Most of our customers bend sheet steel, and they can't find people to stand at a press brake and feed it all day. I'd like us to build them a floor-standing six-axis robot arm, complete with a gripper for sheet blanks. The arm is rated for 60 kg, tool and work together, with the centre of mass up to 150 mm ahead of the tool flange and 100 mm off its axis. Reach is 2.05 m to the wrist centre. The gripper takes steel blanks of up to 10 kg, from 500 × 450 mm upwards, flat off a stack. It has to hold them level or upright and tip them by at least 15° on its own. It should come off without a spanner, but not when the power drops.

I want 150°/s or more on the three main joints and 220°/s on the wrist's. The arm must get to straight behind itself from either side, and the joints that spin the forearm and the tool need a full turn each way. Keep arm and gripper together under 550 kg for our hoist. In a power cut no joint may sag, the arm must still know where it stands, and a fitter must be able to free one joint at a time. The air in these halls carries oil mist and scale dust.

The control cabinet is somebody else's job: it gives you six inverter outputs from 400 V three-phase, and 24 V. There is air at 6 bar. The arm bolts to a 40 mm steel floor plate, which we tap M16 to your pattern. Tools fit an ISO 9409-1-100 flange with M10 threads. Plan for 1,500 a year. We're a machine shop with a good jobbing foundry nearby; we can't grind gear teeth, and we don't build motors or reducers.

The designer's answer:

**What 60 kg at full stretch asks**

The payload weighs 589 N. Its centre lies 285 mm ahead of axis 5 (135 to the flange, then 150) and 100 mm aside, so its lever is √(285² + 100²) = 302 mm. That is 178 N m on axes 4 and 5, or about 185 with the wrist's own moving mass. Axis 6 sees 589 × 0.1 = 59 N m.

The links are 900 mm from shoulder to elbow, then 175 up and 960 forward to the wrist. With the shoulder 175 ahead of axis 1, reach is 175 + 900 + √(175² + 960²) = 2,051 mm.

I estimate 65 kg for the lower arm, 85 for the elbow with its motors, and 25 each for forearm and wrist. Stretched out level, axis 2 holds (60 × 2.145 + 25 × 1.86 + 25 × 1.4 + 85 × 0.9 + 65 × 0.42) × 9.81 ≈ 3,080 N m. Axis 3 holds about 1,100 N m.

**Where the weight and the wires go**

| Choice | Taken | Alternative | Why it loses |
|---|---|---|---|
| Shoulder | reducer alone | balancer | 3,080 N m is within a 3,724 N m reducer; a balancer only adds mass |
| Lower arm | ductile iron | aluminium | saves some 40 kg, but only 165 N m at the shoulder, and bends 2.4 times as far |
| Wrist motors | behind the elbow | in the wrist | two 4.1 kg motors moved 0.96 m outward add 77 N m at axes 2 and 3, and their wires would cross a joint that turns ±400° |
| Axis 1 | hollow reducer, motor beside it | motor on the axis | the harness would have to wind round the outside |
| Axis 1 stop | sliding dog | fixed lug of the same width | a 36 mm pin meets a 25 mm lug at 172° |
| Holding a blank | cups and magnets | cups alone | upright, 4 × 95 N × 0.2 friction = 76 N, under the blank's 98 N |

**Six drives**

| Axis | Motor, total ratio | Needs, N m | Motor gives, N m | Reducer allows, N m | Speed |
|---|---|---|---|---|---|
| 1 | 16 N m, 145:1 | acceleration only | 1,900 | 1,960 | 175°/s |
| 2 | 24.5 N m, 185:1 | 3,080 | 3,724 | 3,724 | 175°/s |
| 3 | 12 N m, 156:1 | 1,100 | 1,590 | 1,600 | 175°/s |
| 4 | 3.2 N m, 82:1 | 200 | 220 | 274 | 250°/s |
| 5 | 3.2 N m, 104:1 | 234 | 250 | 320 | 250°/s |
| 6 | 3.2 N m, 64:1 | 59 | 150 | 240 | 360°/s |

Axis 5 needs more than the load's own moment, because axis 6's torque reacts on it through the wrist's gears. With the load 100 mm to the worse side, motor 5 has 175 + 59 = 234 N m to lift. Behind a 12:1 gearbox it would give 230, which is 4 short. Gearbox 5 is therefore 13:1, for 3.2 × 104 × 0.75 = 250 N m, and its motor turns at 4,900 rpm at most, with axis 4 at full speed too. Axis 4 in turn bears an eighth of axis 5's load and a quarter of axis 6's, in all about 200 N m at worst.

With each axis moving alone, axis 2 has the fastest motor: 29.2 rpm × 185 = 5,400 rpm, of 6,000 allowed. Motor 6 also turns with axes 4 and 5. With all three at 220°/s it can reach 5,000 rpm, and 6,800 at their full speeds, so the controller has to slow such moves. On axis 1 the stretched arm has about 620 kg m², so the 4,900 N m peak brings it to full speed in 0.4 s.

The main reducers have their own main bearings, so the lower arm can stand on one side only. Even the shoulder's whole peak of 7,400 N m would make only 44 MPa at its waist, over a section modulus of some 170 cm³. Stiffness sets the walls, which are 11 to 12 mm there.

**A wrist driven through the forearm**

The forearm runs in two 90 × 140 taper roller bearings, whose middles are 104 mm apart; the front one carries about 8.5 kN. Two concentric shafts pass through it to spur pairs of 30:24 and hypoid sets of 10:1. One hypoid wheel tilts the housing. The other turns a mitre pair that drives the flange. Four M10 at 60 N m clamp the wrist with about 30 kN each; the load pulls each with less than 1.5 kN.

We can't grind teeth. The two large gears are therefore hobbed last, in steel already tempered, so no quench distorts them. Small gears are case-hardened and lapped. The reducer of axis 4 slides in its seat until 0.02 mm of backlash is left, which is 1 arcmin at a 72 mm pitch radius.

**Taking a blank and letting it go**

Four 60 mm cups on sprung stems span 460 × 384 mm at their widest. Four 250 N pot magnets join them: (380 + 1,000) × 0.2 = 276 N against 98 N. To release, each 32 mm air cylinder pulls its magnet back 10 mm with 410 N, and fixed cheeks strip off the sheet.

A 63 mm cylinder tips the beam by 22°. Its shortest lever is 41 mm, so 1,680 N gives 69 N m. The blank asks 98 × 0.2 = 20 N m and the beam an estimated 12.

**What 1,500 a year makes sensible**

| Pieces | Material | Process | What it asks of the shape |
|---|---|---|---|
| Base, frame, lower arm, forearm, tilt housing | ductile iron | sand cast, machined | draft, cored rooms with wide mouths |
| Elbow housing, gear case, motor cover, wrist fork and cover | A356 | sand cast, machined | bearing seats 0.05% small, to grip when warm |
| Centre and roll gears | tempered 42CrMo4 | turned, hobbed | a ground seat to hob from |
| Pinions and small spur gears | 16MnCr5 | hobbed, hardened, lapped | ground bores |
| Hubs, flange, outer shaft | 42CrMo4 | turned | steps that fall toward the ends |
| Gripper plates and blocks | 6061 | milled, or laser cut and drilled | flat stock thicknesses |
| Gripper channels | 5052 | laser cut, bent | one bend radius |
| Rear hood | PC-ABS | injection moulded | 3 mm walls, one pull |

Bought complete are motors with brake and resolver, reducers, hypoid sets, bearings, seals, the tool changer, cylinders and valves.

**Cables, hoses and a power cut**

The harness climbs through a 70 mm tube in axis 1. Its leads fill about an eighth of the bore, so they can twist. Open at the top, the tube would let dust and oil mist down into the base, so a plate on the frame closes it, with a grommet round the harness. It runs inside the lower arm, leaves 410 mm below axis 3 and loops behind the elbow. Air and signals for the tool run outside in one bundle.

A battery-fed board behind the base counts every motor turn. Six buttons release the brakes singly, with 24 V from the cabinet or, in a power cut, from a service battery that comes with the arm. Its plug takes the place of the cabinet's and feeds the release contacts alone. The largest brake takes 0.9 A, so 2 Ah last two hours. A freed joint can fall, so the arm must be slung first. The shoulder's brake must hold 3,080 / 185 = 17 N m. The tool changer's valve has a spring that returns it to "locked" when current fails. The changer has a locking spring of its own, since without air the gripper could otherwise fall.

**Putting it together and reaching it later**

Reducer 1 goes into the frame, and the frame onto the base, screwed from below. Shoulder drive, lower arm and elbow follow. Gear case, forearm, shafts and wrist drives are built on the bench and slide into the elbow as one unit. The wrist bolts on last, before harness and covers. A hatch and the rear motor cover reach the elbow's motors. The base's covers and the plate over the harness tube are set in neutral, oil-proof silicone, as bare faces would let dust in; whoever opens one lays a new bead. The same silicone fills the gaps between the leads in the grommets of plate, hood and elbow. In the plate's 46 mm hole the leads take up only 470 of 1,660 mm², and dust would pass between them. Frame, elbow, gear case and wrist have oil plugs.

**Against the brief**

- 60 kg at the stated offset: met on all six axes. Axis 5 has the least in hand, 250 N m against 234 with the load on its worse side; at rest its motor needs at most 234 / 104 = 2.3 N m of 3.2.
- Reach: met, 2,051 mm.
- Speeds: met on axis 2, 175°/s at 5,400 of 6,000 rpm. The others' 175°/s and at least 250°/s aren't shown: their motors' orders must name a top speed, 4,300 rpm for axis 1, 4,600 for axis 3 and 5,000 for the wrist. The wrist's three together are to be tested.
- Straight behind from both sides: met by the arm, which stops at 182°. A full turn each way: met, ±400°. Both are missed with the tool bundle connected; it has slack only for the cell's moves. It must go up axis 1's tube, whose plate then needs a larger grommet; for axes 4 and 6 a sprung take-up and a rotary feedthrough have to be worked out.
- Mass: met, 478 kg (445 + 33) of 550, by estimate.
- Blanks: size met; 10 kg holds at rest by calculation, but grip on thin or oily sheet is to be tested. With axes 2 and 3 both at full speed the forearm swings at 350°/s, and a blank at the wrist pulls with 10 × 6.11² × 0.976 = 364 N, over the 276 N of grip, so this test must also set limits on speed and braking for the controller to keep. The magnets may also lift a second thin blank, which could fall. Two spreader magnets for the stack, not in the model yet, must therefore come with the gripper, but lifting one blank alone is still missed: the beam needs a double-sheet sensor to stop the arm. Which kind tells one sheet from two beside the magnets, up to 10 / (0.5 × 0.45 × 7,850) = 5.7 mm thick, has to be worked out by trial.
- Tip of 15°: met, 22°.
- Gripper off without a spanner: met. Locked in a power cut: met, with air or without. The changer's spring is rated for 100 kg, against 43 for gripper and blank; its hold through a hard stop without air is to be tested.
- Power cut: position met; brake hold to be tested. Single release met with the service battery, since the arm's own feeds only the measurement. Missed on the gripper: its valves have one coil each, so a power cut can tip the beam and draw back the magnets. The tilt needs a two-coil valve; the clamps' must rest with the magnets out, which alone grip with 200 N.
- Oil mist and dust: met inside the arm. Joints and elbow are sealed, the base's covers are set in silicone, and its harness tube is closed at the top, with silicone between the leads. Missed on the gripper, whose bare terminal row needs a closed box. Motors 1 and 2 and the valves stand in the open; their orders must name an enclosure class.
- Supply: met in voltage; the cabinet's maker must confirm motor 2's 25 A, 50 A at peak. Air, tool flange: met, 6 bar and six M10 on a 100 mm circle. Floor: met, six M16 enter the plate by 31 mm; the shoulder's peak pulls each by some 10 kN, of a proof load of 91.
- 1,500 a year: the processes suit it; not costed.

Other weak spots: the gripper can't use the arm's full 60 kg. With it on, axis 5 must stop just short of −125°. The roll gear's flanks see 710 MPa at rated torque, of about 800 allowed, but about 1,190 at peak: the controller must hold axis 4 to 220 × (800 / 710)² = 279 N m, or the gear's life at higher peaks must be worked out. The mitre pair leaves about 2 arcmin of play.

**Still to be drawn**

The model that follows lacks these changes, and each holds up release: the double-sheet sensor, the spreader magnets, the gripper's terminal box and two-coil valve, and the tool bundle's way through axes 1, 4 and 6. So do the top speeds and enclosure classes missing from the orders, the clamp valves' resting side, axis 4's torque limit and the tests of blank grip, with its limits, and of the changer's hold through a hard stop without air.

design.py (build123d, millimetres) builds the pieces and their assembly, and ends with product, the parts list, where each made piece names the folder of its shop programs. Its other words: bodies: what moves as one, the first standing still; joins: how the copies of a body hold; joints: a tree, each at 0 in the pose drawn; loops: pins that close a linkage; couples: gears, screws, belts and cables; followers: pushed along until they touch; springs: their two ends; cables: drawn only; order: each copy with the way it comes from, and how far; show: about six seconds of the product at work; stands: false if it is held, hung or bolted down; mounted: what a wall, door or bench holds; pushed: stays until it is moved on; carries: the load of its use; yearly: how many are made in a year; spec: the ratings, loads, sizes and flows of such a product; drives: what moves each axis; tools: tool points with their payload. Part 1 of 6:

FILE: design.py
"""Six-axis industrial arm, 60 kg at 2.05 m, with a tilting suction and clamp gripper for sheet metal."""
import math
from dataclasses import dataclass, replace
from functools import cache

from build123d import *


PITCH = {3: 0.5, 4: 0.7, 5: 0.8, 6: 1, 8: 1.25, 10: 1.5, 12: 1.75, 14: 2, 16: 2}
CLEARANCE = {3: 3.4, 4: 4.5, 5: 5.5, 6: 6.6, 8: 9, 10: 11, 12: 13.5, 16: 17.5}
COUNTERBORE = {3: 6.5, 4: 8, 5: 9.5, 6: 11, 8: 14.5, 10: 18, 12: 20, 16: 26}
CAP_HEAD = {3: (5.5, 2.5), 4: (7, 3), 5: (8.5, 4), 6: (10, 5), 8: (13, 6), 10: (16, 8), 12: (18, 10), 16: (24, 14)}  # ISO 4762: head, key
LEAD_IN, PLAY, TIGHT = 0.5, 0.02, 0.008  # chamfer; what a spigot and a bearing's journal differ from their bores, in radius
LONG_LEAD_IN = 1.5  # of a seat that lies deep in a casting, where the fitter works by feel
SEAL_LEAD = math.tan(math.radians(20))  # an O-ring enters its bore by a cone of this slope, as long as its cord is thick
SNUG = 0.01  # in radius, what a pilot that centres a gear is under its H7 seat
SEAT_PLAY = 0.12  # a seat that only places a link is so much wider than the spigot; calibration takes that up
SHIM = 0.5  # nominal; chosen at assembly, to set a preload or a mesh
GRIP = 0.0005  # a bearing's seat in aluminium is smaller by this share, so that it still grips when warm
GASKET, GASKET_SET = 1.5, 1.2  # as cut, and as squeezed
RELIEF = 0.3  # a face beside a seat stands so far off, so that the seat alone bears


@dataclass(frozen=True)
class Holes:
    """Holes whose mouths lie at a level and face a side. kind: drill, through, flat, ream, bore (a seat), deep bore, face, tap or tap through."""
    side: str
    level: float
    spots: list
    d: float
    depth: float
    kind: str = "through"
    fine: float = 0
    cord: float = 0  # of the O-ring that enters a seat

    @property
    def pitch(self):
        return self.fine or PITCH[self.d]

    @property
    def lead_in(self):
        """How wide and how long a seat's chamfer is."""
        return (self.cord * SEAL_LEAD, self.cord) if self.cord else (LEAD_IN, LEAD_IN if self.kind == "bore" else LONG_LEAD_IN)


@dataclass(frozen=True)
class Screws:
    """Cap screws whose heads face a side and bear at the seat's level; they pass the grip, then take their thread."""
    size: int
    length: int
    side: str
    seat: float
    spots: list
    grip: float
    sunk: float = 0

    def under(self, depth):
        return self.seat - depth * (1 if self.side[0] == "+" else -1)

    def clear(self, start=0, end=None):
        holes = [Holes(self.side, self.under(start), self.spots, CLEARANCE[self.size], (end or self.grip) - start)]
        return [Holes(self.side, self.under(-self.sunk), self.spots, COUNTERBORE[self.size], self.sunk, "flat")] * bool(self.sunk and not start) + holes

    def tapped(self, through=0):
        return [Holes(self.side, self.under(self.grip), self.spots, self.size, through or self.length - self.grip + 2 * PITCH[self.size], "tap through" if through else "tap")]


def ring(radius, angles, centre=(0, 0), start=0):
    """Spots on a circle: so many at even steps, or at the angles listed."""
    angles = [start + 360 * k / angles for k in range(angles)] if isinstance(angles, int) else angles
    return [(centre[0] + radius * math.cos(math.radians(a)), centre[1] + radius * math.sin(math.radians(a))) for a in angles]


def grid(us, vs):
    return [(u, v) for u in us for v in vs]


def oblong(u0, u1, v0, v1, radius=0):
    return [(u0, v0, radius), (u1, v0, radius), (u1, v1, radius), (u0, v1, radius)]


def octagon(u0, u1, v0, v1, facet, radius=0):
    return [(u, v, radius) for u, v in ((u0 + facet, v0), (u1 - facet, v0), (u1, v0 + facet), (u1, v1 - facet),
                                        (u1 - facet, v1), (u0 + facet, v1), (u0, v1 - facet), (u0, v0 + facet))]


def shifted(corners, du, dv):
    return [(c[0] + du, c[1] + dv, *c[2:]) for c in corners]


def turned(corners, angle):
    c, s = ring(1, [angle])[0]
    return [(u * c - v * s, u * s + v * c, *radius) for u, v, *radius in corners]


def bends(corners):
    """For each corner: its place, its radius and the unit directions to its two neighbours."""
    flat = [Vector(*c[:2]) for c in corners]
    return [(p, c[2] if len(c) > 2 else 0, (flat[k - 1] - p).normalized(), (flat[(k + 1) % len(flat)] - p).normalized())
            for k, (p, c) in enumerate(zip(flat, corners))]


def inset(corners, by, least=3):
    """An anticlockwise outline moved inward; its radii follow, down to the least."""
    moved = []
    for p, radius, back, on in bends(corners):
        left_in, left_out = Vector(back.Y, -back.X), Vector(-on.Y, on.X)
        q = p + (left_in + left_out) * (by / (1 + left_in.dot(left_out)))
        moved.append((q.X, q.Y, max(radius - by * math.copysign(1, on.cross(back).Z), least)))
    return moved


def gripping(d):
    return round(d * (1 - GRIP), 2)


def both_sides(half):
    """A symmetric outline from its right half."""
    return half + [(-c[0], *c[1:]) for c in reversed(half)]


# ---------------------------------------------------------------- axes
MIDDLE, PAST = [(0, 0)], 4  # a cored room runs so far past a machined face
SHOULDER = SHOULDER_X, SHOULDER_Z = 175, 495
LOWER_ARM, ELBOW_RISE, FOREARM, WRIST = 900, 175, 960, 135
ROLL_AXIS, ARM_TOP = (0, ELBOW_RISE), (0, LOWER_ARM)
POSE = (-38, 23.5, -4.5, -162, 98, 129)
RANGES = ((-180, 180), (-90, 150), (-180, 75), (-400, 400), (-125, 120), (-400, 400))
SPEEDS = (175, 175, 175, 250, 250, 360)
PIVOT_Y, PIVOT_Z, BEAM_TILT = 0, 278, 22

# Outlines and profiles are lists of corners (u, v) or (u, v, corner radius); in a profile u is the radius.
# ---------------------------------------------------------------- base
BASE_TOP, BASE_CEILING = 135, 105
BASE_OUTSIDE = [(0, 0), (212, 0), (209, 86, 6), (199, 113, 5), (138, 126, 4), (134, BASE_TOP), (0, BASE_TOP)]
BASE_INSIDE = [(0, -PAST), (184, -PAST), (184, 22, 3), (202, 34, 6), (200, 84, 8), (192, 96, 6), (132, 107, 5), (122, 102, 3), (0, 102)]
FEET, FOOT_REACH, FOOT_HIGH, FOOT_HALF = (0, 120, 240), 274, 28, 62
FOOT = [(170, -96, 3), (FOOT_REACH, 8 - FOOT_HALF, 12), (FOOT_REACH, FOOT_HALF - 8, 12), (170, 96, 3)]
FOOT_BOLT_X, FOOT_BOLT_Y = 250, 19
STOP_RIBS, STOP_RIB_R, STOP_RIB_TOP = [22.5 * k for k in range(-5, 6)], 186, 126
DOG_AT, DOG_HALF, DOG_TRAVEL, DOG_LUG_TOP = (-229, 130), 12.5, 38, 148  # the stop of axis 1
BOX_REAR, BOX_SWING_R, BOX_WALL = -288, 256, 10
BOX_OUTLINE = [(-135, 28, 8), (135, 28, 8), (132, 160, 10), (0, 168, 1500), (-132, 160, 10)]
BOX_MOUTH = [(-108, 40, 8), (108, 40, 8), (108, 152, 8), (0, 158, 1500), (-108, 152, 8)]
BOX_THREADS = Holes("+Z", 163, grid((-278, -250), (-102, 102)), 5, 6, "tap")  # for the user's brackets
HOOD_DEPTH, HOOD_WALL, HOOD_LIP, HOOD_TAPER, VISOR_Z = 73, 3, 16, 1.6, 140
HOOD_CREASE = [(135, 112), (135, VISOR_Z + 6), (131.5, VISOR_Z)]  # along each side, under the visor

# ---------------------------------------------------------------- frame
SKIRT_Z, DECK_Z, MOTOR_1_Z, MOTOR_1_X = 190, 316, 325, -134
SKIRT = [(0, SKIRT_Z), (200, SKIRT_Z, 3), (200, 240, 30), (168, 308, 25), (66, DECK_Z - 3), (64, DECK_Z), (0, DECK_Z)]
DRUM_FACE, DRUM_R, MOTOR_2_Y, COLLAR_Y = -42, 168, 60, 118
MOTOR_WELL = shifted(oblong(-74, 74, -74, 74, 16), *SHOULDER)  # motor 2 is sunk in it
DRUM = [(0, DRUM_FACE), (DRUM_R - 2, DRUM_FACE, 4), (DRUM_R, 0), (DRUM_R - 2, 48, 18), (104, 92, 10), (98, 100), (0, 100)]
PIN_X, CHIN_Z = 230, 240
CHIN_SLOT, CHIN_SLOT_X = oblong(-7, 7, 250, 302, 7), 255

# ---------------------------------------------------------------- lower arm: z, half width, inner y, outer y, facet
ARM_PARTING, SHOULDER_FACE, ELBOW_FACE = -160, -100, -150
ARM_ROWS = [(-42, 112, -116, -200, 30), (160, 102, -104, -222, 32), (360, 93, -100, -232, 34),
            (560, 83, -116, -236, 32), (760, 78, -138, -232, 28)]
SHOULDER_HUB = [(0, SHOULDER_FACE), (124, SHOULDER_FACE, 2), (127, ARM_PARTING), (126, -172, 4), (0, -172)]
ELBOW_HUB = [(0, ELBOW_FACE), (103, ELBOW_FACE, 2), (104, ARM_PARTING), (102, -196, 4), (0, -196)]
ARM_GATE_Z = -125
ARM_MARK, ELBOW_MARK = oblong(94, 104, 120, 128, 2), shifted(oblong(-4, 4, 88, 99, 2), *ARM_TOP)  # synchronisation ribs
SEAM_HIGH = 1.5
ARM_SEAM = [(-2, -7), (SEAM_HIGH, 0, 4), (-2, 7)]  # the ridge along the parting
ARM_BOSSES = [(x, z) for x in (-54, 54) for z in (175, 465)]
ARM_BOSS_Y, DAMPER_Z, DAMPER_Y, DAMPER_X = -240, 288, -130, 100

# ---------------------------------------------------------------- elbow housing, gear case and motor cover: sections in y, z
ELBOW_SIDE, ELBOW_FRONT, ELBOW_REAR, ELBOW_WALL, COVER_END = -105, 150, -92, 10, -181
FRONT_SECTION = [(ELBOW_SIDE, 92, 20), (-42, -46, 20), (140, -46, 20), (236, 250, 20), (196, 330, 20), (-52, 330, 20), (ELBOW_SIDE, 262, 20)]
MID_SECTION = [(ELBOW_SIDE, 60, 20), (-62, -88, 20), (212, -88, 20), (232, 250, 20), (176, 334, 20), (-74, 342, 20), (ELBOW_SIDE, 312, 20)]
REAR_SECTION = [(ELBOW_SIDE, 60, 20), (-62, -88, 20), (212, -88, 20), (224, 250, 20), (166, 322, 20), (-50, 332, 20), (ELBOW_SIDE, 240, 20)]
ELBOW_STATIONS = [(ELBOW_REAR, REAR_SECTION, 0), (-40, MID_SECTION, 1), (0, MID_SECTION, 2.8), (92, MID_SECTION, 1.1), (ELBOW_FRONT, FRONT_SECTION, 0)]  # x, section, draft
ELBOW_BOSSES = [(-10, 290), (100, 290), (-10, 214)]
ELBOW_PADS, ELBOW_PAD_X = [oblong(-50, -6, 334, 347, 3), oblong(55, 111, 330, 343, 3), oblong(124, 146, 328, 339, 3)], 66
ELBOW_RIB = [(58, 138, 3), (100, 134, 8), (124, 144, 3), (124, 154, 3), (60, 150, 3)]  # above the stop lug
CASE_SEAT, CASE_FACE, CASE_NOSE, CASE_BLEND = 178, 204, 338, 16
CASE_CONE = [(0, CASE_SEAT), (102.4, CASE_SEAT), (101, 222, 30), (85, 286, 60), (80, CASE_NOSE, 1.5), (0, CASE_NOSE)]
CASE_SCREW_SPOTS = [(-87, 130), (-87, 232), (-34, 306), (-13, 311), (48, 312), (137, 312), (203, 276), (178, 130), (127, -28), (40, -28), (-29, -28)]
CASE_NICHES = [oblong(*sides, 7) for sides in ((-125, -72, 112, 146), (-125, -72, 214, 248), (-60, 6, 286, 350), (32, 66, 292, 350), (120, 154, 296, 350), (186, 250, 259, 293),
                                               (161, 230, 113, 147), (110, 170, -70, -11), (23, 57, -70, -11), (-70, -12, -70, -11))]  # round those screws, open to the rim
CASE_BOSSES, CASE_BOSS_X = [(112, 286), (172, 282)], 226
PLATE_BOSSES, PLATE_BOSS_X = [(-56, 92), (28, 54)], 276

# ---------------------------------------------------------------- forearm and wrist
WRIST_JOINT, WRIST_SPIGOT, COLLAR_X = 735, 6, CASE_NOSE + 1
WRIST_SHOULDER = WRIST_JOINT - WRIST_SPIGOT - RELIEF  # the fork seats on the end of the spigot
FOREARM_OUTSIDE = [(79, COLLAR_X), (75, 372, 8), (57, 396, 20), (52, 650, 80), (86, 708, 10), (86, WRIST_SHOULDER)]
FORK_REAR, CHEEK_R, FORK_GAP, FORK_OPEN, CHEEK_OUT = WRIST_JOINT - FOREARM, 86, 30, -80, 124
CHEEK = [(CHEEK_R, 92, 8), (52, 119, 10), (38, 121), (36, CHEEK_OUT)]
FORK_ROWS = [(-222, 76, 56, 32), (-196, 84, 59, 25), (-160, 90, 61, 25), (-100, 98, 64, 26), (-30, 102, 70, 28)]  # x, half width, half height, facet
CHEEK_NOTCH, CHEEK_NOTCH_Y = oblong(-3, 13, -55, -39, 3), 113
CHEEK_LUG, CHEEK_LUG_ANGLE = oblong(55, 62, -14, 14, 2), 19  # for the calibration tool
FORK_PAD, FORK_PAD_X = [(86, -48), (97.5, -39, 3), (99.5, 0, 40), (99, 8, 3), (86, 18)], (-134, -104)  # round the oil plugs
TIE_X, TIE_R, TIE_BUNDLE = 430, 56.4, (55, 63)  # a cable tie round the forearm and the tool bundle
BUNDLE_R, BUNDLE_BEND, TIE_HALF, TIE_THICK = 11, 200, 2.4, 1.5
HEAD_R, HEAD_BACK, HEAD_FOOT = 54, 88, 56


# ---------------------------------------------------------------- motors
@dataclass(frozen=True)
class Motor:
    half: float  # of the square frame
    length: float
    pilot: float
    shaft: float
    reach: float  # of the shaft
    key: float
    screws: Screws
    flange: float
    side: str  # that its sockets face
    plugs: tuple  # thread and place across, of the power plug and the resolver plug
    sunk: float = 0  # how far its smooth part reaches
    shoulder: float = 0  # how far its journals stand over the shaft's end, in radius

    @property
    def joint(self):
        """Where the end cover meets the case."""
        return self.length - 0.75 * self.half

    @property
    def sockets(self):
        """Keyed sockets in the end cover, or in its terminal box."""
        level, z = (self.half, self.length - 28) if self.side == "+X" else (self.half + 16, self.length - 18)
        return [Holes(self.side, level, [(across, z)], thread, PLUG_NOSE + 1, "tap through", 1) for thread, across in self.plugs]


MOTOR_SCREWS = Screws(10, 30, "+Z", 16, ring(82.5, 4, start=45), 16)  # IEC flange F165, with its spigot of 130
WRIST_MOTOR_SCREWS = Screws(5, 16, "+Z", 8, ring(45, 4, start=45), 8)
MAIN_MOTOR = Motor(70, 222, 130, 24, 58, 8, MOTOR_SCREWS, 16, "+X", ((23, -22), (23, 22)), shoulder=3)
SHOULDER_MOTOR = Motor(70, 270, 130, 24, 58, 8, MOTOR_SCREWS, 16, "+X", ((40, -21), (23, 29)), 48)
ELBOW_MOTOR = Motor(70, 200, 130, 24, 58, 8, MOTOR_SCREWS, 16, "+Y", ((23, 20), (23, -20)))
WRIST_MOTOR = Motor(40, 156, 70, 19, 30, 6, WRIST_MOTOR_SCREWS, 8, "+Y", ((15, 13), (15, -13)))
PLUG_NOSE, PLUG_BODY, PLUG_BEND = 7, {40: (46, 80), 23: (28, 60), 15: (19, 34)}, 20  # by thread: across the nut, length; the smallest is angled at that height
KEY_RISE, MOTOR_THREAD = 3, 17
SHAFT_END = 50  # IEC 60072 shaft end 24 x 50

# ---------------------------------------------------------------- gearing and bearings
# The two large rings would go out of round in a quench: they are of steel tempered to 30 HRC and are hobbed last. At rated torque their flanks
# bear 400 and 710 MPa, of about 800 allowed. The small gears are case-hardened, and then lapped in place of ground
MODULE, BACKLASH = 2, 0.04  # each gear's teeth are so much thinner
CENTRE_TEETH, MOTOR_TEETH, ROLL_TEETH, ROLL_PINION_TEETH, SHAFT_TEETH, TRANSFER_TEETH = 108, 26, 72, 36, 30, 24
RATIO_1, RATIO_2, RATIO_3, RATIO_4, RATIO_5, RATIO_6, HYPOID = 35, 185, 156, 41, 13, 8, 10
MITRE_MODULE, MITRE_TEETH, MITRE_FACE, MITRE_RIM = 4.5, 16, 17, 37.5
MITRE_BACKLASH, MITRE_BACK, MITRE_END, MITRE_HEX = 0.01, 42, 69.5, 20  # a shim behind each gear sets the mesh
ROLL_BEARING, TILT_BEARING, CROSS_BEARING, FLANGE_BEARING = (90, 140, 32), (35, 62, 18), (50, 80, 13), (35, 95, 15)
PINION_BEARING, SHAFT_BEARING = (17, 47, 22.2), (30, 55, 13)
SHAFT_NEEDLES, PINION_NEEDLES, STEM_NEEDLES = (16, 22, 14), (25, 37, 30), (35, 42, 12)
TUBE_SEAL, ROLL_SEAL, SHAFT_SEAL, FLANGE_SEAL = (80, 100, 10), (110, 140, 12), (32, 47, 7), (75, 95, 7)
DRUM_SEAL, CHEEK_SEAL = (130, 150, 7), (130, 145, 7)  # in the open cheek and in the closed one
O_RINGS = {"Motor": (MAIN_MOTOR.pilot, 2), "Gearbox 1": (300, 3), "Gearbox 2": (252, 3), "Gearbox 3": (190, 3), "Wrist": (164, 2), "Cover": (152, 2),
           "Shaft": (30, 2)}  # bore that it seals, cord
PIPE_THREAD = PIPE_D, PIPE_PITCH = 13.16, 1.337  # G1/4


def sealed_seat(name, side, level, centre, depth, play=0):
    """The seat that a spigot with that O-ring enters: H7, unless it has play."""
    d, cord = O_RINGS[name]
    return Holes(side, level, [centre], d + play, depth, "bore", cord=cord)


def oil_port(side, level, spots, depth, sunk):
    """A spot face and an M10 x 1 thread for a DIN 908 plug; level is the face's."""
    return [Holes(side, level + sunk * (1 if side[0] == "+" else -1), spots, 16, sunk, "flat"), Holes(side, level, spots, 10, depth, "tap through", 1)]


# ---------------------------------------------------------------- clips of the harness, on each side of axes 1 to 3
CLIP_OFFSET, CLIP_R = 38, 25
BASE_CLIP = Screws(6, 12, "+Z", BOX_MOUTH[0][1] + 2, [(-236, CLIP_OFFSET)], 2)
FRAME_CLIP = Screws(6, 12, "-Y", DRUM_FACE - 2, ring(159, [205], SHOULDER), 2)
ARM_CLIPS = Screws(6, 12, "+Y", -198, grid([-28], (220, 444)), 2)
ELBOW_CLIP = Screws(6, 12, "-X", -104, [(42, 46)], 2)
SKIRT_CLIP = Screws(6, 12, "-Y", -194, [(105, 246)], 2)

# ---------------------------------------------------------------- axis 1
CARRIER_1_Z, CARRIER_1_R, CASE_1_R, CASE_1_FLANGE, CASE_1_TOP, CENTRE_GEAR_Z = 131, 125, 150, (185, 187, 212), 240, 266
FLOOR_SPOTS = [(FOOT_BOLT_X * c - y * s, FOOT_BOLT_X * s + y * c) for c, s in ring(1, FEET) for y in (-FOOT_BOLT_Y, FOOT_BOLT_Y)]
FOOT_SEAT, SLEEVE_SPOTS = FOOT_HIGH - 2, FLOOR_SPOTS[3:5]
FLOOR_SCREWS = Screws(16, 60, "+Z", FOOT_SEAT + 3, FLOOR_SPOTS, FOOT_SEAT + 3)
CARRIER_1_SCREWS = Screws(16, 50, "-Z", BASE_CEILING, ring(100, 12), CARRIER_1_Z - BASE_CEILING)
CASE_1_SCREWS = Screws(12, 45, "-Z", 187, ring(170, 20, start=9), 25)
CENTRE_GEAR_SCREWS = Screws(6, 25, "+Z", 16, ring(55, 6), 16)
BOTTOM_Z, BOTTOM_R, BOTTOM_THICK = 7, 200, 2
BOTTOM_SCREWS = Screws(5, 10, "-Z", BOTTOM_Z, ring(192, 6, start=30), BOTTOM_THICK)
STOP_PLATE, STOP_PLATE_THICK = oblong(204, 268, -52, 52, 14), 4
STOP_SCREWS = Screws(8, 20, "-Z", CHIN_Z - 2, grid([PIN_X], (-36, 36)), STOP_PLATE_THICK)
STOP_PLATE_HOLES = [*STOP_SCREWS.clear(), Holes("-Z", STOP_SCREWS.seat, [(PIN_X, 0)], 36.6, STOP_PLATE_THICK)]
STOP_PIN = [(0, 0), (18, 0, 3), (18, 90), (20 - PLAY, 90), (20 - PLAY, 124.8), (0, 124.8)]
GUIDE_SLEEVE = oblong(8.75, 12.5 + 4 * TIGHT, -6, 18)
# The stop pin pushes a dog along a bar until it meets a lug, at 182 degrees either way.
STOP_DOG, DOG_BAR = oblong(DOG_AT[0] - 15, DOG_AT[0] + 15, -DOG_HALF, DOG_HALF), (16, 140)
DOG_Z, DOG_HOLES = (110, 176), [Holes("+Y", DOG_HALF, [DOG_AT], 16.5, 2 * DOG_HALF)]
DOG_LOCK = Holes("+Z", DOG_LUG_TOP, [(DOG_AT[0], 62)], 5, 11, "tap through")
HARNESS_TUBE = [(35, -5), (44, -5), (44, 0), (40.02, 0), (40.02, 30), (40, 32), (40, 183), (35, 183)]
# The tube stands still, and ends 2 under a plate that turns with the frame and keeps dust out of the base.
TUBE_GROMMET, DECK_PLATE = (46, 54), octagon(-50, 50, -62, 62, 28, 4)  # the grommet's bore and its hole
DECK_SCREWS = Screws(5, 12, "+Z", DECK_Z + 2, grid((-20, 20), (-54.5, 54.5)), 2)
DECK_PLATE_HOLES = [*DECK_SCREWS.clear(), Holes("+Z", DECK_SCREWS.seat, MIDDLE, TUBE_GROMMET[1], DECK_SCREWS.grip)]
# The oil leaves by a port in the floor of the carrier, which stands still, and a hose to a plug in the base's wall; the deck's two plugs fill and vent.
SUMP_Z, SUMP_R, DRAIN_Z, DRAIN_BOSS_Y, FITTING_HIGH, BASE_THROAT = 161, 61, 50, 186, 22, 140
DRAIN_PORT = Holes("-Z", CARRIER_1_Z, [(0, 55)], PIPE_D, 11, "tap", PIPE_PITCH)
DRAIN_OUTLET = Holes("+Y", 211, [(0, DRAIN_Z)], PIPE_D, 211 - DRAIN_BOSS_Y, "tap through", PIPE_PITCH)
CENTRE_GEAR = oblong(46, CENTRE_TEETH + MODULE, 0, 16)
# The pinion slides over its key by hand, so no press loads the motor's bearings. An M8 clamps it to the shaft's shoulder with 22 kN.
PINION_BORE_R, PINION_LONG = MAIN_MOTOR.shaft / 2 + SNUG, SHAFT_END + 0.5
MOTOR_PINION = [(PINION_BORE_R, 0), (MOTOR_TEETH + MODULE, 0), (MOTOR_TEETH + MODULE, 20), (20, 20), (20, PINION_LONG), (PINION_BORE_R, PINION_LONG)]

# ---------------------------------------------------------------- rear of the base: spots in y, z
PANEL_X, PANEL_THICK, STANDOFF = BOX_REAR - HOOD_DEPTH, 3, 10
HOOD_NOTCH_Z, EARTH_SCREW = 99, Screws(6, 12, "+Z", BOX_MOUTH[0][1] + 1, [(-276, -70)], 1)
HOOD_NOTCH_DEEP, HOOD_NOTCH_HALF, SHUT_OFF = 37, 12.5, 4  # the mould shuts round the notch at that angle
HOOD_NOTCH_LEAN = HOOD_NOTCH_DEEP * math.tan(math.radians(SHUT_OFF))
HOOD_NOTCH = shifted([(-HOOD_NOTCH_DEEP, -HOOD_NOTCH_HALF, 12), (0, -HOOD_NOTCH_HALF - HOOD_NOTCH_LEAN), (0, HOOD_NOTCH_HALF + HOOD_NOTCH_LEAN),
                      (-HOOD_NOTCH_DEEP, HOOD_NOTCH_HALF, 12)], BOX_REAR, HOOD_NOTCH_Z)
HOOD_FILLETS = ((PANEL_X + HOOD_WALL, HOOD_WALL / 2), (PANEL_X, 1.2))  # x and radius, where the flange meets the wall; the second clears the connector plate
UNDER_VISOR = [(PANEL_X - HOOD_LIP - 1, 0), (PANEL_X - PANEL_THICK, 0), (PANEL_X - PANEL_THICK, VISOR_Z), (PANEL_X - HOOD_LIP - 1, VISOR_Z + 8)]
HOOD_SCREWS = Screws(6, 90, "-X", PANEL_X - PANEL_THICK, grid((-118, 118), (56, 140)), HOOD_DEPTH + PANEL_THICK)
SPACER_D = 12  # steel spacers pass through the hood's flange and take the screws' whole force; the hood is only shut in
SPACER_HOLES = Holes("-X", PANEL_X, HOOD_SCREWS.spots, SPACER_D + 0.4, HOOD_WALL)
POWER_SOCKET, POWER_CUTOUT = (-52, 62), oblong(-32, 32, -16, 16, 3)
POWER_SCREWS_ON_SOCKET = Screws(4, 16, "+Z", 5, grid((-40, 40), (-13, 13)), 5)
POWER_SCREWS = Screws(4, 16, "-X", PANEL_X - PANEL_THICK - 5, shifted(POWER_SCREWS_ON_SOCKET.spots, *POWER_SOCKET), 5)
ROUND_SOCKETS, AIR_PORT, BATTERY = grid((-84, -50), [HOOD_NOTCH_Z]), (-17, HOOD_NOTCH_Z), (10, 78)
BRAKE_BOARD, BRAKE_BOARD_AT, BRAKE_BOARD_HOLES = (96, 36), (-27, 135), grid((-44, 44), (-14, 14))
BUTTONS = [(-32.5 + 13 * k, 9) for k in range(6)]
MEASURE_BOARD, MEASURE_BOARD_AT, MEASURE_BOARD_HOLES = (80, 104), (64, 98), grid((-36, 36), (-48, 48))
BRAKE_PLUGS, BRAKE_SUPPLY = [(x, -9) for x, _ in BUTTONS], (41.5, 0)
RESOLVER_PLUGS, LINK_PLUG, BATTERY_PLUG = grid((-29, 29), (-40, -28, -16)), (-15, 44), (20, 44)
BOARD_SPOTS = shifted(BRAKE_BOARD_HOLES, *BRAKE_BOARD_AT) + shifted(MEASURE_BOARD_HOLES, *MEASURE_BOARD_AT)
BOARD_SCREWS = Screws(3, 6, "+X", PANEL_X + STANDOFF + 1.6, BOARD_SPOTS, 1.6)
STANDOFF_SCREWS = Screws(3, 8, "-X", PANEL_X - PANEL_THICK, BOARD_SPOTS, PANEL_THICK)
BATTERY_SCREWS = Screws(3, 8, "-X", PANEL_X - PANEL_THICK, shifted(grid([0], (-34, 34)), *BATTERY), PANEL_THICK)
PANEL_HOLES = [*HOOD_SCREWS.clear(0, PANEL_THICK), *STANDOFF_SCREWS.clear(), *BATTERY_SCREWS.clear(), *POWER_SCREWS.clear(5, 5 + PANEL_THICK),
               *(Holes("-X", PANEL_X - PANEL_THICK, spots, d, PANEL_THICK) for spots, d in ((ROUND_SOCKETS, 20.4), ([AIR_PORT], 20.4), (shifted(BUTTONS, *BRAKE_BOARD_AT), 8)))]
BASE_HOLES = [Holes("-Z", 0, MIDDLE, 2 * BOTTOM_R + 2, BOTTOM_Z + BOTTOM_THICK, "face"), Holes("-Z", BASE_CEILING - 4, MIDDLE, 236, 4, "face"),
              Holes("+Z", BASE_TOP, MIDDLE, 2 * CARRIER_1_R + SEAT_PLAY, BASE_TOP - CARRIER_1_Z, "bore"), *CARRIER_1_SCREWS.clear(), *BOTTOM_SCREWS.tapped(),
              Holes("+Z", FOOT_HIGH, FLOOR_SPOTS, 33, 2, "face"), Holes("+Z", FOOT_SEAT, FLOOR_SPOTS, 18.5, FOOT_SEAT),
              Holes("-Z", 0, SLEEVE_SPOTS, 25, 18, "bore"), Holes("+Z", STOP_RIB_TOP, ring(STOP_RIB_R, STOP_RIBS), 8, 14, "tap"), *HOOD_SCREWS.tapped(),
              Holes("-Z", BOX_OUTLINE[0][1], EARTH_SCREW.spots + BASE_CLIP.spots, 6, 12, "tap through"), Holes("+Y", 86, [DOG_AT], DOG_BAR[0], 172, "ream"), DOG_LOCK,
              DRAIN_OUTLET, BOX_THREADS]


# ---------------------------------------------------------------- axes 2 and 3
@dataclass(frozen=True)
class Gearbox:
    face: float  # of the carrier, in y
    back: float
    carrier_r: float
    case_r: float
    flange_r: float
    motor_y: float
    case_screws: Screws
    carrier_screws: Screws


GEARBOX_2 = Gearbox(SHOULDER_FACE - 3, 25, 110, 126, 152, MOTOR_2_Y, Screws(10, 45, "-Y", -40, ring(140, 16, start=11.25), 24),
                    Screws(12, 45, "-Y", -126, ring(92, [*range(60, 121, 15), *range(225, 316, 15)]), 23, 3))
GEARBOX_3 = Gearbox(ELBOW_FACE - 3, -62, 82, 95, 121, -14, Screws(10, 35, "-Y", -106, ring(109, 16, start=11.25), 16),
                    Screws(10, 35, "-Y", -168, ring(73, [0, 16, 32, 74, 90, 106, 148, 164, 180, 254, 270, 286]), 15, 3))
ADAPTER_SCREWS = Screws(6, 60, "+Y", GEARBOX_3.motor_y + 1, ring(87, 4, start=20), GEARBOX_3.motor_y + 1 - GEARBOX_3.back)  # on bonded seals
ADAPTER_SEAL_Y = -43
ADAPTER_GROOVE = oblong(GEARBOX_3.case_r - 2.4, GEARBOX_3.case_r + 1, ADAPTER_SEAL_Y - 2, ADAPTER_SEAL_Y + 2)
ADAPTER_PILOT_R, ADAPTER_PILOT_END = 80, GEARBOX_3.back - 4  # the pilot centres it in the gearbox's case; its rim only seals in the housing
MOTOR_ADAPTER = [(70, ADAPTER_PILOT_END), (ADAPTER_PILOT_R - SNUG, ADAPTER_PILOT_END), (ADAPTER_PILOT_R - SNUG, GEARBOX_3.back),
                 (GEARBOX_3.case_r - 3 * PLAY, GEARBOX_3.back), (GEARBOX_3.case_r - 3 * PLAY, GEARBOX_3.motor_y),
                 (ELBOW_MOTOR.pilot / 2, GEARBOX_3.motor_y), (ELBOW_MOTOR.pilot / 2, -30), (70, -40)]
ADAPTER_HOLES = [*ADAPTER_SCREWS.clear(1), Holes("+Y", GEARBOX_3.motor_y, MOTOR_SCREWS.spots, 10, MOTOR_THREAD, "tap"),
                 *(Holes(side, x, [(-57, 0)], 6, 26) for side, x in (("+X", GEARBOX_3.case_r), ("-X", -GEARBOX_3.case_r)))]  # the ways of the oil
# Between the two O-rings of gearbox 3 a cored gallery joins these ways to the housing's two plugs; its far flank leads the adapter's ring in at 20 degrees.
SEAT_3_END, OIL_GALLERY = -34, [(92, -82), (99, -73), (99, -60), (92, -41)]
CLAMP_STRAP_SCREWS = Screws(8, 10, "+Z", 2, [(x, 0) for x, z in ARM_BOSSES[::2]], 2)
DAMPER_HALF, DAMPER_HIGH, DAMPER_SEAT = 29, 14, 3
DAMPER_SCREW = Screws(8, 16, "+Z", DAMPER_SEAT + 1.6, MIDDLE, DAMPER_SEAT + 1.6)
BUFFER_SPOT, BUFFER_SEATS = (-123, 752), (("+X", 44.6), ("-X", -58.6))


def at_centre(groups, centre):
    return [replace(h, spots=shifted(h.spots, *centre)) for h in groups]


FRAME_OIL = [*oil_port("+Z", 308, [(-20, -104), (-20, 104)], 16, 5), *oil_port("+Z", SHOULDER_Z + DRUM_R - 5, [(SHOULDER_X, 36)], 14, 5),
             *oil_port("+Y", 68, [(SHOULDER_X, 352)], 24, 6)]
# These four seats are ground, the two of axis 2 in one setting: motor 2 lies within 0.02 of its gearbox's axis, and the gears of axis 1 within 0.03 of their centres.
GEARBOX_1_SEAT, MOTOR_1_SEAT = sealed_seat("Gearbox 1", "-Z", CASE_1_FLANGE[2], MIDDLE[0], 30), sealed_seat("Motor", "+Z", MOTOR_1_Z, (MOTOR_1_X, 0), 8)
GEARBOX_2_SEAT, MOTOR_2_SEAT = sealed_seat("Gearbox 2", "-Y", -16, SHOULDER, 43), sealed_seat("Motor", "+Y", MOTOR_2_Y, SHOULDER, 8)
FRAME_HOLES = [Holes("-Z", SKIRT_Z, MIDDLE, 372, 22, "face"), GEARBOX_1_SEAT, *CASE_1_SCREWS.tapped(),
               Holes("-Z", CHIN_Z + 2, [(PIN_X, 0)], 40, 35, "bore"), *STOP_SCREWS.tapped(),
               Holes("-Z", DECK_Z - 20, MIDDLE, TUBE_SEAL[1], 15, "bore"), MOTOR_1_SEAT,
               Holes("+Z", MOTOR_1_Z, shifted(MOTOR_SCREWS.spots, MOTOR_1_X, 0), 10, MOTOR_THREAD, "tap"),
               Holes("-Y", DRUM_FACE, [SHOULDER], 306, 26, "face"), GEARBOX_2_SEAT,
               *at_centre(GEARBOX_2.case_screws.tapped(), SHOULDER), MOTOR_2_SEAT,
               Holes("+Y", MOTOR_2_Y, shifted(MOTOR_SCREWS.spots, *SHOULDER), 10, MOTOR_THREAD, "tap"), *FRAME_OIL, *FRAME_CLIP.tapped(), *SKIRT_CLIP.tapped(), *DECK_SCREWS.tapped()]
ARM_ROOM = [(-31, 96, -128, -190, 22), (66, 92, -128, -200, 24), (130, 88, -126, -206, 26), (200, 88, -114, -213, 27), (360, 81, -111, -221, 28),
            (560, 72, -127, -220, 26), (660, 69, -138, -209, 22), (760, 67, -150, -219, 22), (790, 67, -170, -219, 22), (873, 68, -170, -216, 24)]
ARM_WINDOWS = [(oblong(-58, 58, 60, 116, 10), -128, -240), (oblong(-36, 36, 812, 854, 14), -170, -240),
               (oblong(-42, 42, 144, 244, 24), -140, -90), (oblong(-40, 40, 420, 522, 24), -135, -90)]  # outline, from y, to y
# The harness leaves the arm through a grommet, below all that the elbow housing sweeps
HARNESS_D, GROMMET_SEAT, HARNESS_EXIT, HARNESS_ENTRY = 40, 48, (8, 490), (-127, 4)
WINDOW_PLATE, WINDOW_Y = oblong(-55, 55, 406, 536, 28), -99
WINDOW_SCREWS = Screws(5, 12, "+Y", WINDOW_Y + 2, grid((-48, 48), (440, 502)), 2)
WINDOW_HOLES = [*WINDOW_SCREWS.clear(), Holes("+Y", WINDOW_SCREWS.seat, [HARNESS_EXIT], GROMMET_SEAT, WINDOW_SCREWS.grip)]
ARM_HOLES = [Holes("+Y", SHOULDER_FACE, MIDDLE, 2 * GEARBOX_2.carrier_r + SEAT_PLAY, 3, "bore"), Holes("+Y", ELBOW_FACE, [ARM_TOP], 2 * GEARBOX_3.carrier_r + SEAT_PLAY, 3, "bore"),
             *GEARBOX_2.carrier_screws.clear(), *at_centre(GEARBOX_3.carrier_screws.clear(), ARM_TOP),
             Holes("-Y", ARM_BOSS_Y + 10, ARM_BOSSES[::2], 8, 10, "tap"), Holes("-Y", ARM_BOSS_Y - 4, ARM_BOSSES[1::2], 8, 14, "tap"),
             Holes("-Y", -227, [(0, 922)], 16, 24, "tap"), *WINDOW_SCREWS.tapped(),
             *(Holes(side, x, [(DAMPER_Y, DAMPER_Z)], 8, 20, "tap through") for side, x in (("+X", DAMPER_X), ("-X", -DAMPER_X))),
             *(Holes(side, x, [BUFFER_SPOT], 6, 14, "tap") for side, x in BUFFER_SEATS)]

# ---------------------------------------------------------------- axis 4 and the wrist's motors
MOTOR_4_ANGLE, MOTOR_5_ANGLE, MOTOR_OFFSET = -22, 32, ROLL_TEETH + ROLL_PINION_TEETH
# Reducer 4 slides in its seat. With the drive plate on the gear case, a set screw pushes it in until 0.02 of backlash is left where the mesh is
# tightest; then its eight screws are tightened from the motor's side.
ROLL_SET, ROLL_TRAVEL = 0.08, 0.3
MOTOR_4_AT, MOTOR_5_AT = ring(MOTOR_OFFSET - ROLL_SET, [MOTOR_4_ANGLE], ROLL_AXIS) + ring(MOTOR_OFFSET, [MOTOR_5_ANGLE], ROLL_AXIS)
MOTOR_5_LOBE = ring(MOTOR_OFFSET, [MOTOR_5_ANGLE])[0]
IDLER_AT, IDLER_R = ring(61, [MOTOR_5_ANGLE])[0], 26.5
DRIVE_PLATE_X, MOTOR_4_X, MOTOR_5_X, MOTOR_6_X, ROLL_GEAR_X = 138, 78, 92, 36, 156
FRONT_MOUTH = [(-85, 150, 24), (-45, 78, 24), (152, 78, 16), (182, 250, 24), (150, 290, 24), (-30, 286, 24), (-85, 215, 24)]
COVER_SECTION = [(ELBOW_SIDE, 100, 20), (30, 64, 20), (216, 64, 20), *REAR_SECTION[3:]]
COVER_BACK = [(y + 26 * (y < 0), z, r) for y, z, r in COVER_SECTION]
COVER_FLANGE, COVER_WALL, COVER_NOTCH, COVER_GROMMET_Z = 10, 5, oblong(-152, -60, -22, 30, 14), (72, 110)
COVER_GASKET, REAR_MOUTH = inset(COVER_SECTION, 0.5), inset(COVER_SECTION, 19, 12)
COVER_SCREWS = Screws(6, 20, "-X", ELBOW_REAR - COVER_FLANGE + 1, [(-96, 112), (-96, 236), (-44, 321), (60, 318), (160, 313), (214, 246), (205, 76), (100, 73)], COVER_FLANGE - 1, 1.5)
HATCH_Y, HATCH, HATCH_MOUTH, HATCH_THICK = 228, oblong(-88, 88, -90, 106, 16), oblong(-73, 73, -73, 89, 12), 3  # motor 3 passes the mouth
HATCH_SCREWS = Screws(5, 12, "+Y", HATCH_Y + HATCH_THICK, grid((-81, 81), (-70, 8, 86)), HATCH_THICK)
CASE_SCREWS = Screws(8, 45, "+X", CASE_SEAT, CASE_SCREW_SPOTS, CASE_SEAT - ELBOW_FRONT, 1.5)
CASE_DOWELS = [(-62, 44), (6, 312)]
# Of each pair of dowels here the second is a diamond pin. Its lands lie across the line between the two, whose distance may then be 0.1 off.
DIAMOND_PIN, DIAMOND_LAND, DIAMOND_WAIST, DIAMOND_SHANK = (8, 20), 1.5, 6, 8.02  # the shank is p6, a press fit in H7
PLATE_SCREWS = Screws(6, 25, "-X", DRIVE_PLATE_X, [(-32, 92), (44, 90), (142, 94), (168, 244), (40, 277), (-22, 272)], 12)
PLATE_DOWELS = [(6, 89), (140, 274)]
REDUCER_4_SCREWS = Screws(6, 20, "-X", DRIVE_PLATE_X - 9, grid((-47, 47), (-9, 9)) + grid((-9, 9), (-47, 47)), 9)
REDUCER_4_EARS, REDUCER_4_HALF, REDUCER_4_HOLE = oblong(-53, 53, -15, 15, 6), 41, 7
GEARBOX_5_SCREWS = Screws(6, 16, "+X", DRIVE_PLATE_X + 5.5, ring(45, 4, start=77), 5.5, 6.5)
GEARBOX_6_SCREWS = Screws(5, 16, "-X", MOTOR_5_X - 8, ring(47, 4), 8)
ROLL_GEAR_SCREWS = Screws(8, 30, "-Z", 9, ring(36, 10), 13, 9)
ROLL_GEAR = [(26, 0), (ROLL_TEETH + MODULE, 0), (ROLL_TEETH + MODULE, 22), (53, 22), (53, 26 - SHIM), (45 + PLAY, 26 - SHIM), (45 + PLAY, 22), (26, 22)]
SPLINES, SPLINE_MINOR, SPLINE_MAJOR, SPLINE_WIDE, SPLINE_ROOM = 6, 26, 32, 6, 0.2  # ISO 14, pressed on the minor diameter
ROLL_PINION = oblong(SPLINE_MINOR / 2, ROLL_PINION_TEETH + MODULE, 0, 22)
PILOT_4_R = 30
REDUCER_4_SEAT = shifted(oblong(-PILOT_4_R - ROLL_TRAVEL, PILOT_4_R + ROLL_TRAVEL, -PILOT_4_R, PILOT_4_R, PILOT_4_R), *MOTOR_4_AT)
ROLL_JACK = Holes("+Y", MOTOR_4_AT[0] + 40, [(DRIVE_PLATE_X + 6, MOTOR_4_AT[1])], 5, 11, "tap through")
ROLL_BEARING_X, ROLL_SEAL_X, FOREARM_END = (182, 286), 324, ROLL_GEAR_X + 22
DRESS_PLATE = [(-68, 10, 6), (30, 10, 6), (40, 60, 6), (-64, 106, 6)]
DRESS_SCREWS = Screws(6, 16, "+X", PLATE_BOSS_X + 2, PLATE_BOSSES, 2)
DRESS_HOLES = [*DRESS_SCREWS.clear(), Holes("+X", DRESS_SCREWS.seat, grid((-48, -26), (36, 54)) + grid((-35, 13), [16]), 4.5, 2)]
ELBOW_OIL = [*oil_port("+X", 119, [(-70, 0)], 24, 31), *oil_port("-X", -119, [(-70, 0)], 24, 4)]  # filler and drain, with the forearm upright
ELBOW_HOLES = [Holes("-Y", ELBOW_SIDE - 3, MIDDLE, 246, 18, "face"), sealed_seat("Gearbox 3", "-Y", -90, MIDDLE[0], 91 + SEAT_3_END, SEAT_PLAY), *GEARBOX_3.case_screws.tapped(),
               Holes("-Y", ELBOW_SIDE - 7, ELBOW_BOSSES, 8, 18, "tap through"), *CASE_SCREWS.tapped(), Holes("+X", ELBOW_FRONT, CASE_DOWELS, 8, 12, "ream"),
               *COVER_SCREWS.tapped(), *HATCH_SCREWS.tapped(), *ELBOW_OIL, *ELBOW_CLIP.tapped()]
CASE_OIL = oil_port("+X", CASE_FACE - 2, [(122, 154), (108, 106)], 12, 3)  # filler and drain
CASE_POCKETS = [[(-18, -2, 10), (118, -2, 10), (142, 68, 10), (-46, 68, 10)], [(100, 184, 10), (158, 184, 10), (150, 258, 10), (62, 258, 10)],
                [(160, 156, 10), (186, 156, 10), (214, 246, 10), (184, 246, 10)]]
CASE_HOLES = [Holes("-X", ROLL_BEARING_X[0], [ROLL_AXIS], gripping(ROLL_BEARING[1]), 32, "bore"),
              Holes("+X", CASE_NOSE, [ROLL_AXIS], gripping(ROLL_BEARING[1]), CASE_NOSE - ROLL_BEARING_X[1], "bore"),
              *CASE_SCREWS.clear(), *PLATE_SCREWS.tapped(), Holes("-X", ELBOW_FRONT, CASE_DOWELS + PLATE_DOWELS, 8, 12, "ream"),
              Holes("+X", CASE_BOSS_X, CASE_BOSSES, 8, 16, "tap"), *DRESS_SCREWS.tapped(), *CASE_OIL]
DRIVE_PLATE_HOLES = [Holes("+X", ELBOW_FRONT, [ROLL_AXIS], 70, 12, "bore"), Holes("+Y", ROLL_JACK.level + 21, ROLL_JACK.spots, 6, 21, "drill"), ROLL_JACK,
                     *at_centre(GEARBOX_5_SCREWS.clear(), ROLL_AXIS), *at_centre(REDUCER_4_SCREWS.tapped(12), MOTOR_4_AT),
                     *PLATE_SCREWS.clear(), Holes("+X", ELBOW_FRONT, PLATE_DOWELS, 8, 12, "ream")]
KEEPER_X = WRIST_JOINT - 19
SHAFT_BEARING_X = KEEPER_X - SHAFT_BEARING[2]
SHAFT_SEAL_X, SHAFT_SEAL_R = (FOREARM_END + 8, SHAFT_BEARING_X - 8), SHAFT_SEAL[1] / 2  # these two keep the oil of axis 4 and of the wrist out of the forearm
KEEPER_SCREWS = Screws(5, 10, "+X", KEEPER_X + 1.2, grid([0], (-33, 33)), 1.2)  # their washers lap that bearing
FOREARM_JOURNAL = [(45 + TIGHT, FOREARM_END), (45 + TIGHT, 318), (55, 318), (55, COLLAR_X)]
FOREARM_SPIGOT = [(82 - 3 * PLAY, WRIST_SHOULDER), (82 - 3 * PLAY, WRIST_JOINT), (42, WRIST_JOINT), (42, KEEPER_X), (27.5 - TIGHT, KEEPER_X),
                  (27.5 - TIGHT, SHAFT_BEARING_X), (SHAFT_SEAL_R, SHAFT_BEARING_X), (SHAFT_SEAL_R, SHAFT_SEAL_X[1])]
# The wall grows from 9 in the middle to 12 at each end, so that the tube freezes toward its two risers.
FOREARM_ROOM = [(21, SHAFT_SEAL_X[1]), (21, 688, 4), (50, 678, 8), (40, 650, 40), (45.5, 520), (45, 390, 20), (21, 322, 20), (21, SHAFT_SEAL_X[0])]
FOREARM_MOUTH = [(SHAFT_SEAL_R, SHAFT_SEAL_X[0]), (SHAFT_SEAL_R, FOREARM_END)]
WRIST_GROOVE = oblong(80.4, 83, WRIST_JOINT - 4.5, WRIST_JOINT - 2)

OUTER_END, OUTER_SEAL_X = 734, 140
OUTER_SHAFT = [(10, 106), (15 - PLAY, 106), (15 - PLAY, 148), (16, 152), (16, SHAFT_BEARING_X), (15 + TIGHT, SHAFT_BEARING_X), (15 + TIGHT, OUTER_END), (10, OUTER_END)]
OUTER_GROOVE = oblong(13.4, 16, OUTER_SEAL_X - 1.25, OUTER_SEAL_X + 1.25)  # its O-ring keeps the oil of axis 4 from the clamps
OUTER_FLATS, INNER_SHAFT, INNER_FLATS = (27, 124), (16, 74, 767.4), (13, 107)  # across and end; diameter, from, to: the retainer is 0.6 further
TRANSFER_X, TRANSFER_WIDTH, TRANSFER_BORE, SHAFT_GEAR_BORE = (738, 753), 12, 15.96, 29.96  # shrunk on shafts of 16 and 30
# The shaft gear is shrunk on by a hub behind its teeth (200 N m), and carries the inner shaft's needle bearing in a bore of its own, clear of that fit.
SHAFT_HUB_R, SHAFT_HUB_BACK, SHAFT_HUB_FLOOR = 24, -20, OUTER_END - TRANSFER_X[0]
SHAFT_GEAR = [(SHAFT_GEAR_BORE / 2, SHAFT_HUB_BACK), (SHAFT_HUB_R, SHAFT_HUB_BACK), (SHAFT_HUB_R, 0), (SHAFT_TEETH + MODULE, 0), (SHAFT_TEETH + MODULE, TRANSFER_WIDTH),
              (SHAFT_NEEDLES[1] / 2, TRANSFER_WIDTH), (SHAFT_NEEDLES[1] / 2, SHAFT_HUB_FLOOR), (SHAFT_GEAR_BORE / 2, SHAFT_HUB_FLOOR)]
COUPLING_WIDE, COUPLING_SLIT = 12, 1


@dataclass(frozen=True)
class Coupling:
    """A slit hub on a gearbox's output. Its screw, at 9 N m, draws it shut on the shaft's two flats with 17 kN; they lift at three times the peak torque."""
    start: float  # in x
    radius: float
    offset: float  # of the screw

    @property
    def end(self):
        return self.start + COUPLING_WIDE

    @property
    def screw(self):
        return Screws(5, 16, "+Z", 5, [(self.start + COUPLING_WIDE / 2, self.offset)], 5 + COUPLING_SLIT / 2, 18)

    @property
    def thread(self):
        return self.screw.tapped(self.radius - 4)


INNER_COUPLING, OUTER_COUPLING = Coupling(93, 21, 12.5), Coupling(OUTER_SHAFT[0][1], 27, 19.5)
LANTERN_R, LANTERN_END, TILT_GEAR_X, IDLER_X = 29, OUTER_COUPLING.end + 2, (122, 134), (119, 131)  # both hubs turn in a dry room of gearbox 5
KEY_HOLES = Holes("+Z", 60, INNER_COUPLING.screw.spots + OUTER_COUPLING.screw.spots, 10, 60)

# ---------------------------------------------------------------- wrist
PINION_X, NEEDLE_X, WHEEL_Y, WHEEL_BACK, TILT_BEARING_Y = -187, -114, 64, 74, 94
PINION_ANGLE, PINION_REACH = -22, MODULE * (SHAFT_TEETH + TRANSFER_TEETH) / 2  # this gives the hypoid sets their offset of 20
PINION_SPOTS = ring(PINION_REACH, (PINION_ANGLE + 180, PINION_ANGLE))
PINION_SEAT, POCKET_FLOOR = PINION_X + PINION_BEARING[2], PINION_X + 0.2  # the outer rings stand proud, so that the retainer clamps them
WHEEL_R = {5: 70, 6: 63.5}  # wheel 6 passes through the lip of its cheek's seal
DRUM_SEAL_Y, CHEEK_SEAL_Y = -32, 38  # the shoulders that they are pressed to
GEAR_POCKET = turned(oblong(-PINION_REACH - 27, PINION_REACH + 27, -34, 34, 34), PINION_ANGLE)
WRIST_WASHER, WRIST_SEAL = (10.5, 22, 3), (15, 1.5)  # the O-ring round each screw: outside, cord
WRIST_SCREWS = Screws(10, 40, "+X", FORK_REAR + 25, grid((-20, 20), (-71, 71)), 25)  # tightened to 60 N m
SCREW_WAY, SCREW_WAY_Z = oblong(WRIST_SCREWS.under(WRIST_WASHER[2]), -84, -37, 37, 5.5), 59  # room for these screws and their key
WRIST_DOWEL = [(46, 46)]
RETAINER, RETAINER_THICK = turned(oblong(-79, 79, -31, 31, 31), PINION_ANGLE), 5
RETAINER_SCREWS = Screws(5, 16, "-X", PINION_X - RETAINER_THICK, turned(grid((-34, 34), (-24.5, 24.5)), PINION_ANGLE), POCKET_FLOOR - PINION_X + RETAINER_THICK)
RETAINER_HOLES = [*RETAINER_SCREWS.clear(), Holes("-X", RETAINER_SCREWS.seat, PINION_SPOTS, 38, RETAINER_THICK)]
SIDE_SCREWS = Screws(4, 16, "-Y", FORK_OPEN - 6, ring(81, 10, start=18), 6, 14)
COVER_R, TILT_SEAT = O_RINGS["Cover"][0] / 2, gripping(TILT_BEARING[1])
WRIST_COVER = [(71, 74), (COVER_R - 3 * PLAY, 74), (COVER_R - 3 * PLAY, -FORK_OPEN), (CHEEK_R, -FORK_OPEN), *CHEEK, (0, CHEEK_OUT),
               (0, 115), (27, 115), (27, 112 + SHIM), (TILT_SEAT / 2, 112 + SHIM), (TILT_SEAT / 2, 93), (48, 92, 4), (71, 80, 4)]
COVER_SEAL_Y = -76.75
COVER_GROOVE = oblong(COVER_R - 1.6, COVER_R + 1, COVER_SEAL_Y - 1.25, COVER_SEAL_Y + 1.25)
FORK_OIL = oil_port("+Y", 90, grid([-120], (-26, -8)), 32, 10)
FORK_SPIGOT = sealed_seat("Wrist", "-X", FORK_REAR - WRIST_SPIGOT, MIDDLE[0], WRIST_SPIGOT)
PINION_BORES = [Holes("-X", POCKET_FLOOR, PINION_SPOTS, PINION_BEARING[1], PINION_SEAT - POCKET_FLOOR, "bore"),
                Holes("-X", PINION_SEAT, PINION_SPOTS, 39, NEEDLE_X - PINION_SEAT, "flat"),
                Holes("-X", NEEDLE_X, PINION_SPOTS, gripping(PINION_NEEDLES[1]), PINION_NEEDLES[2], "deep bore"),
                Holes("-X", NEEDLE_X + PINION_NEEDLES[2], PINION_SPOTS, 27, 27, "flat")]
DRUM_BORES = [sealed_seat("Cover", "-Y", FORK_OPEN, MIDDLE[0], DRUM_SEAL_Y - DRUM_SEAL[2] - FORK_OPEN),
              Holes("-Y", DRUM_SEAL_Y - DRUM_SEAL[2], MIDDLE, DRUM_SEAL[1], DRUM_SEAL[2], "deep bore"),
              Holes("-Y", DRUM_SEAL_Y, MIDDLE, CHEEK_SEAL[1] + 2, FORK_GAP - DRUM_SEAL_Y, "face"),
              Holes("-Y", FORK_GAP, MIDDLE, CHEEK_SEAL[1], CHEEK_SEAL_Y - FORK_GAP, "deep bore")]
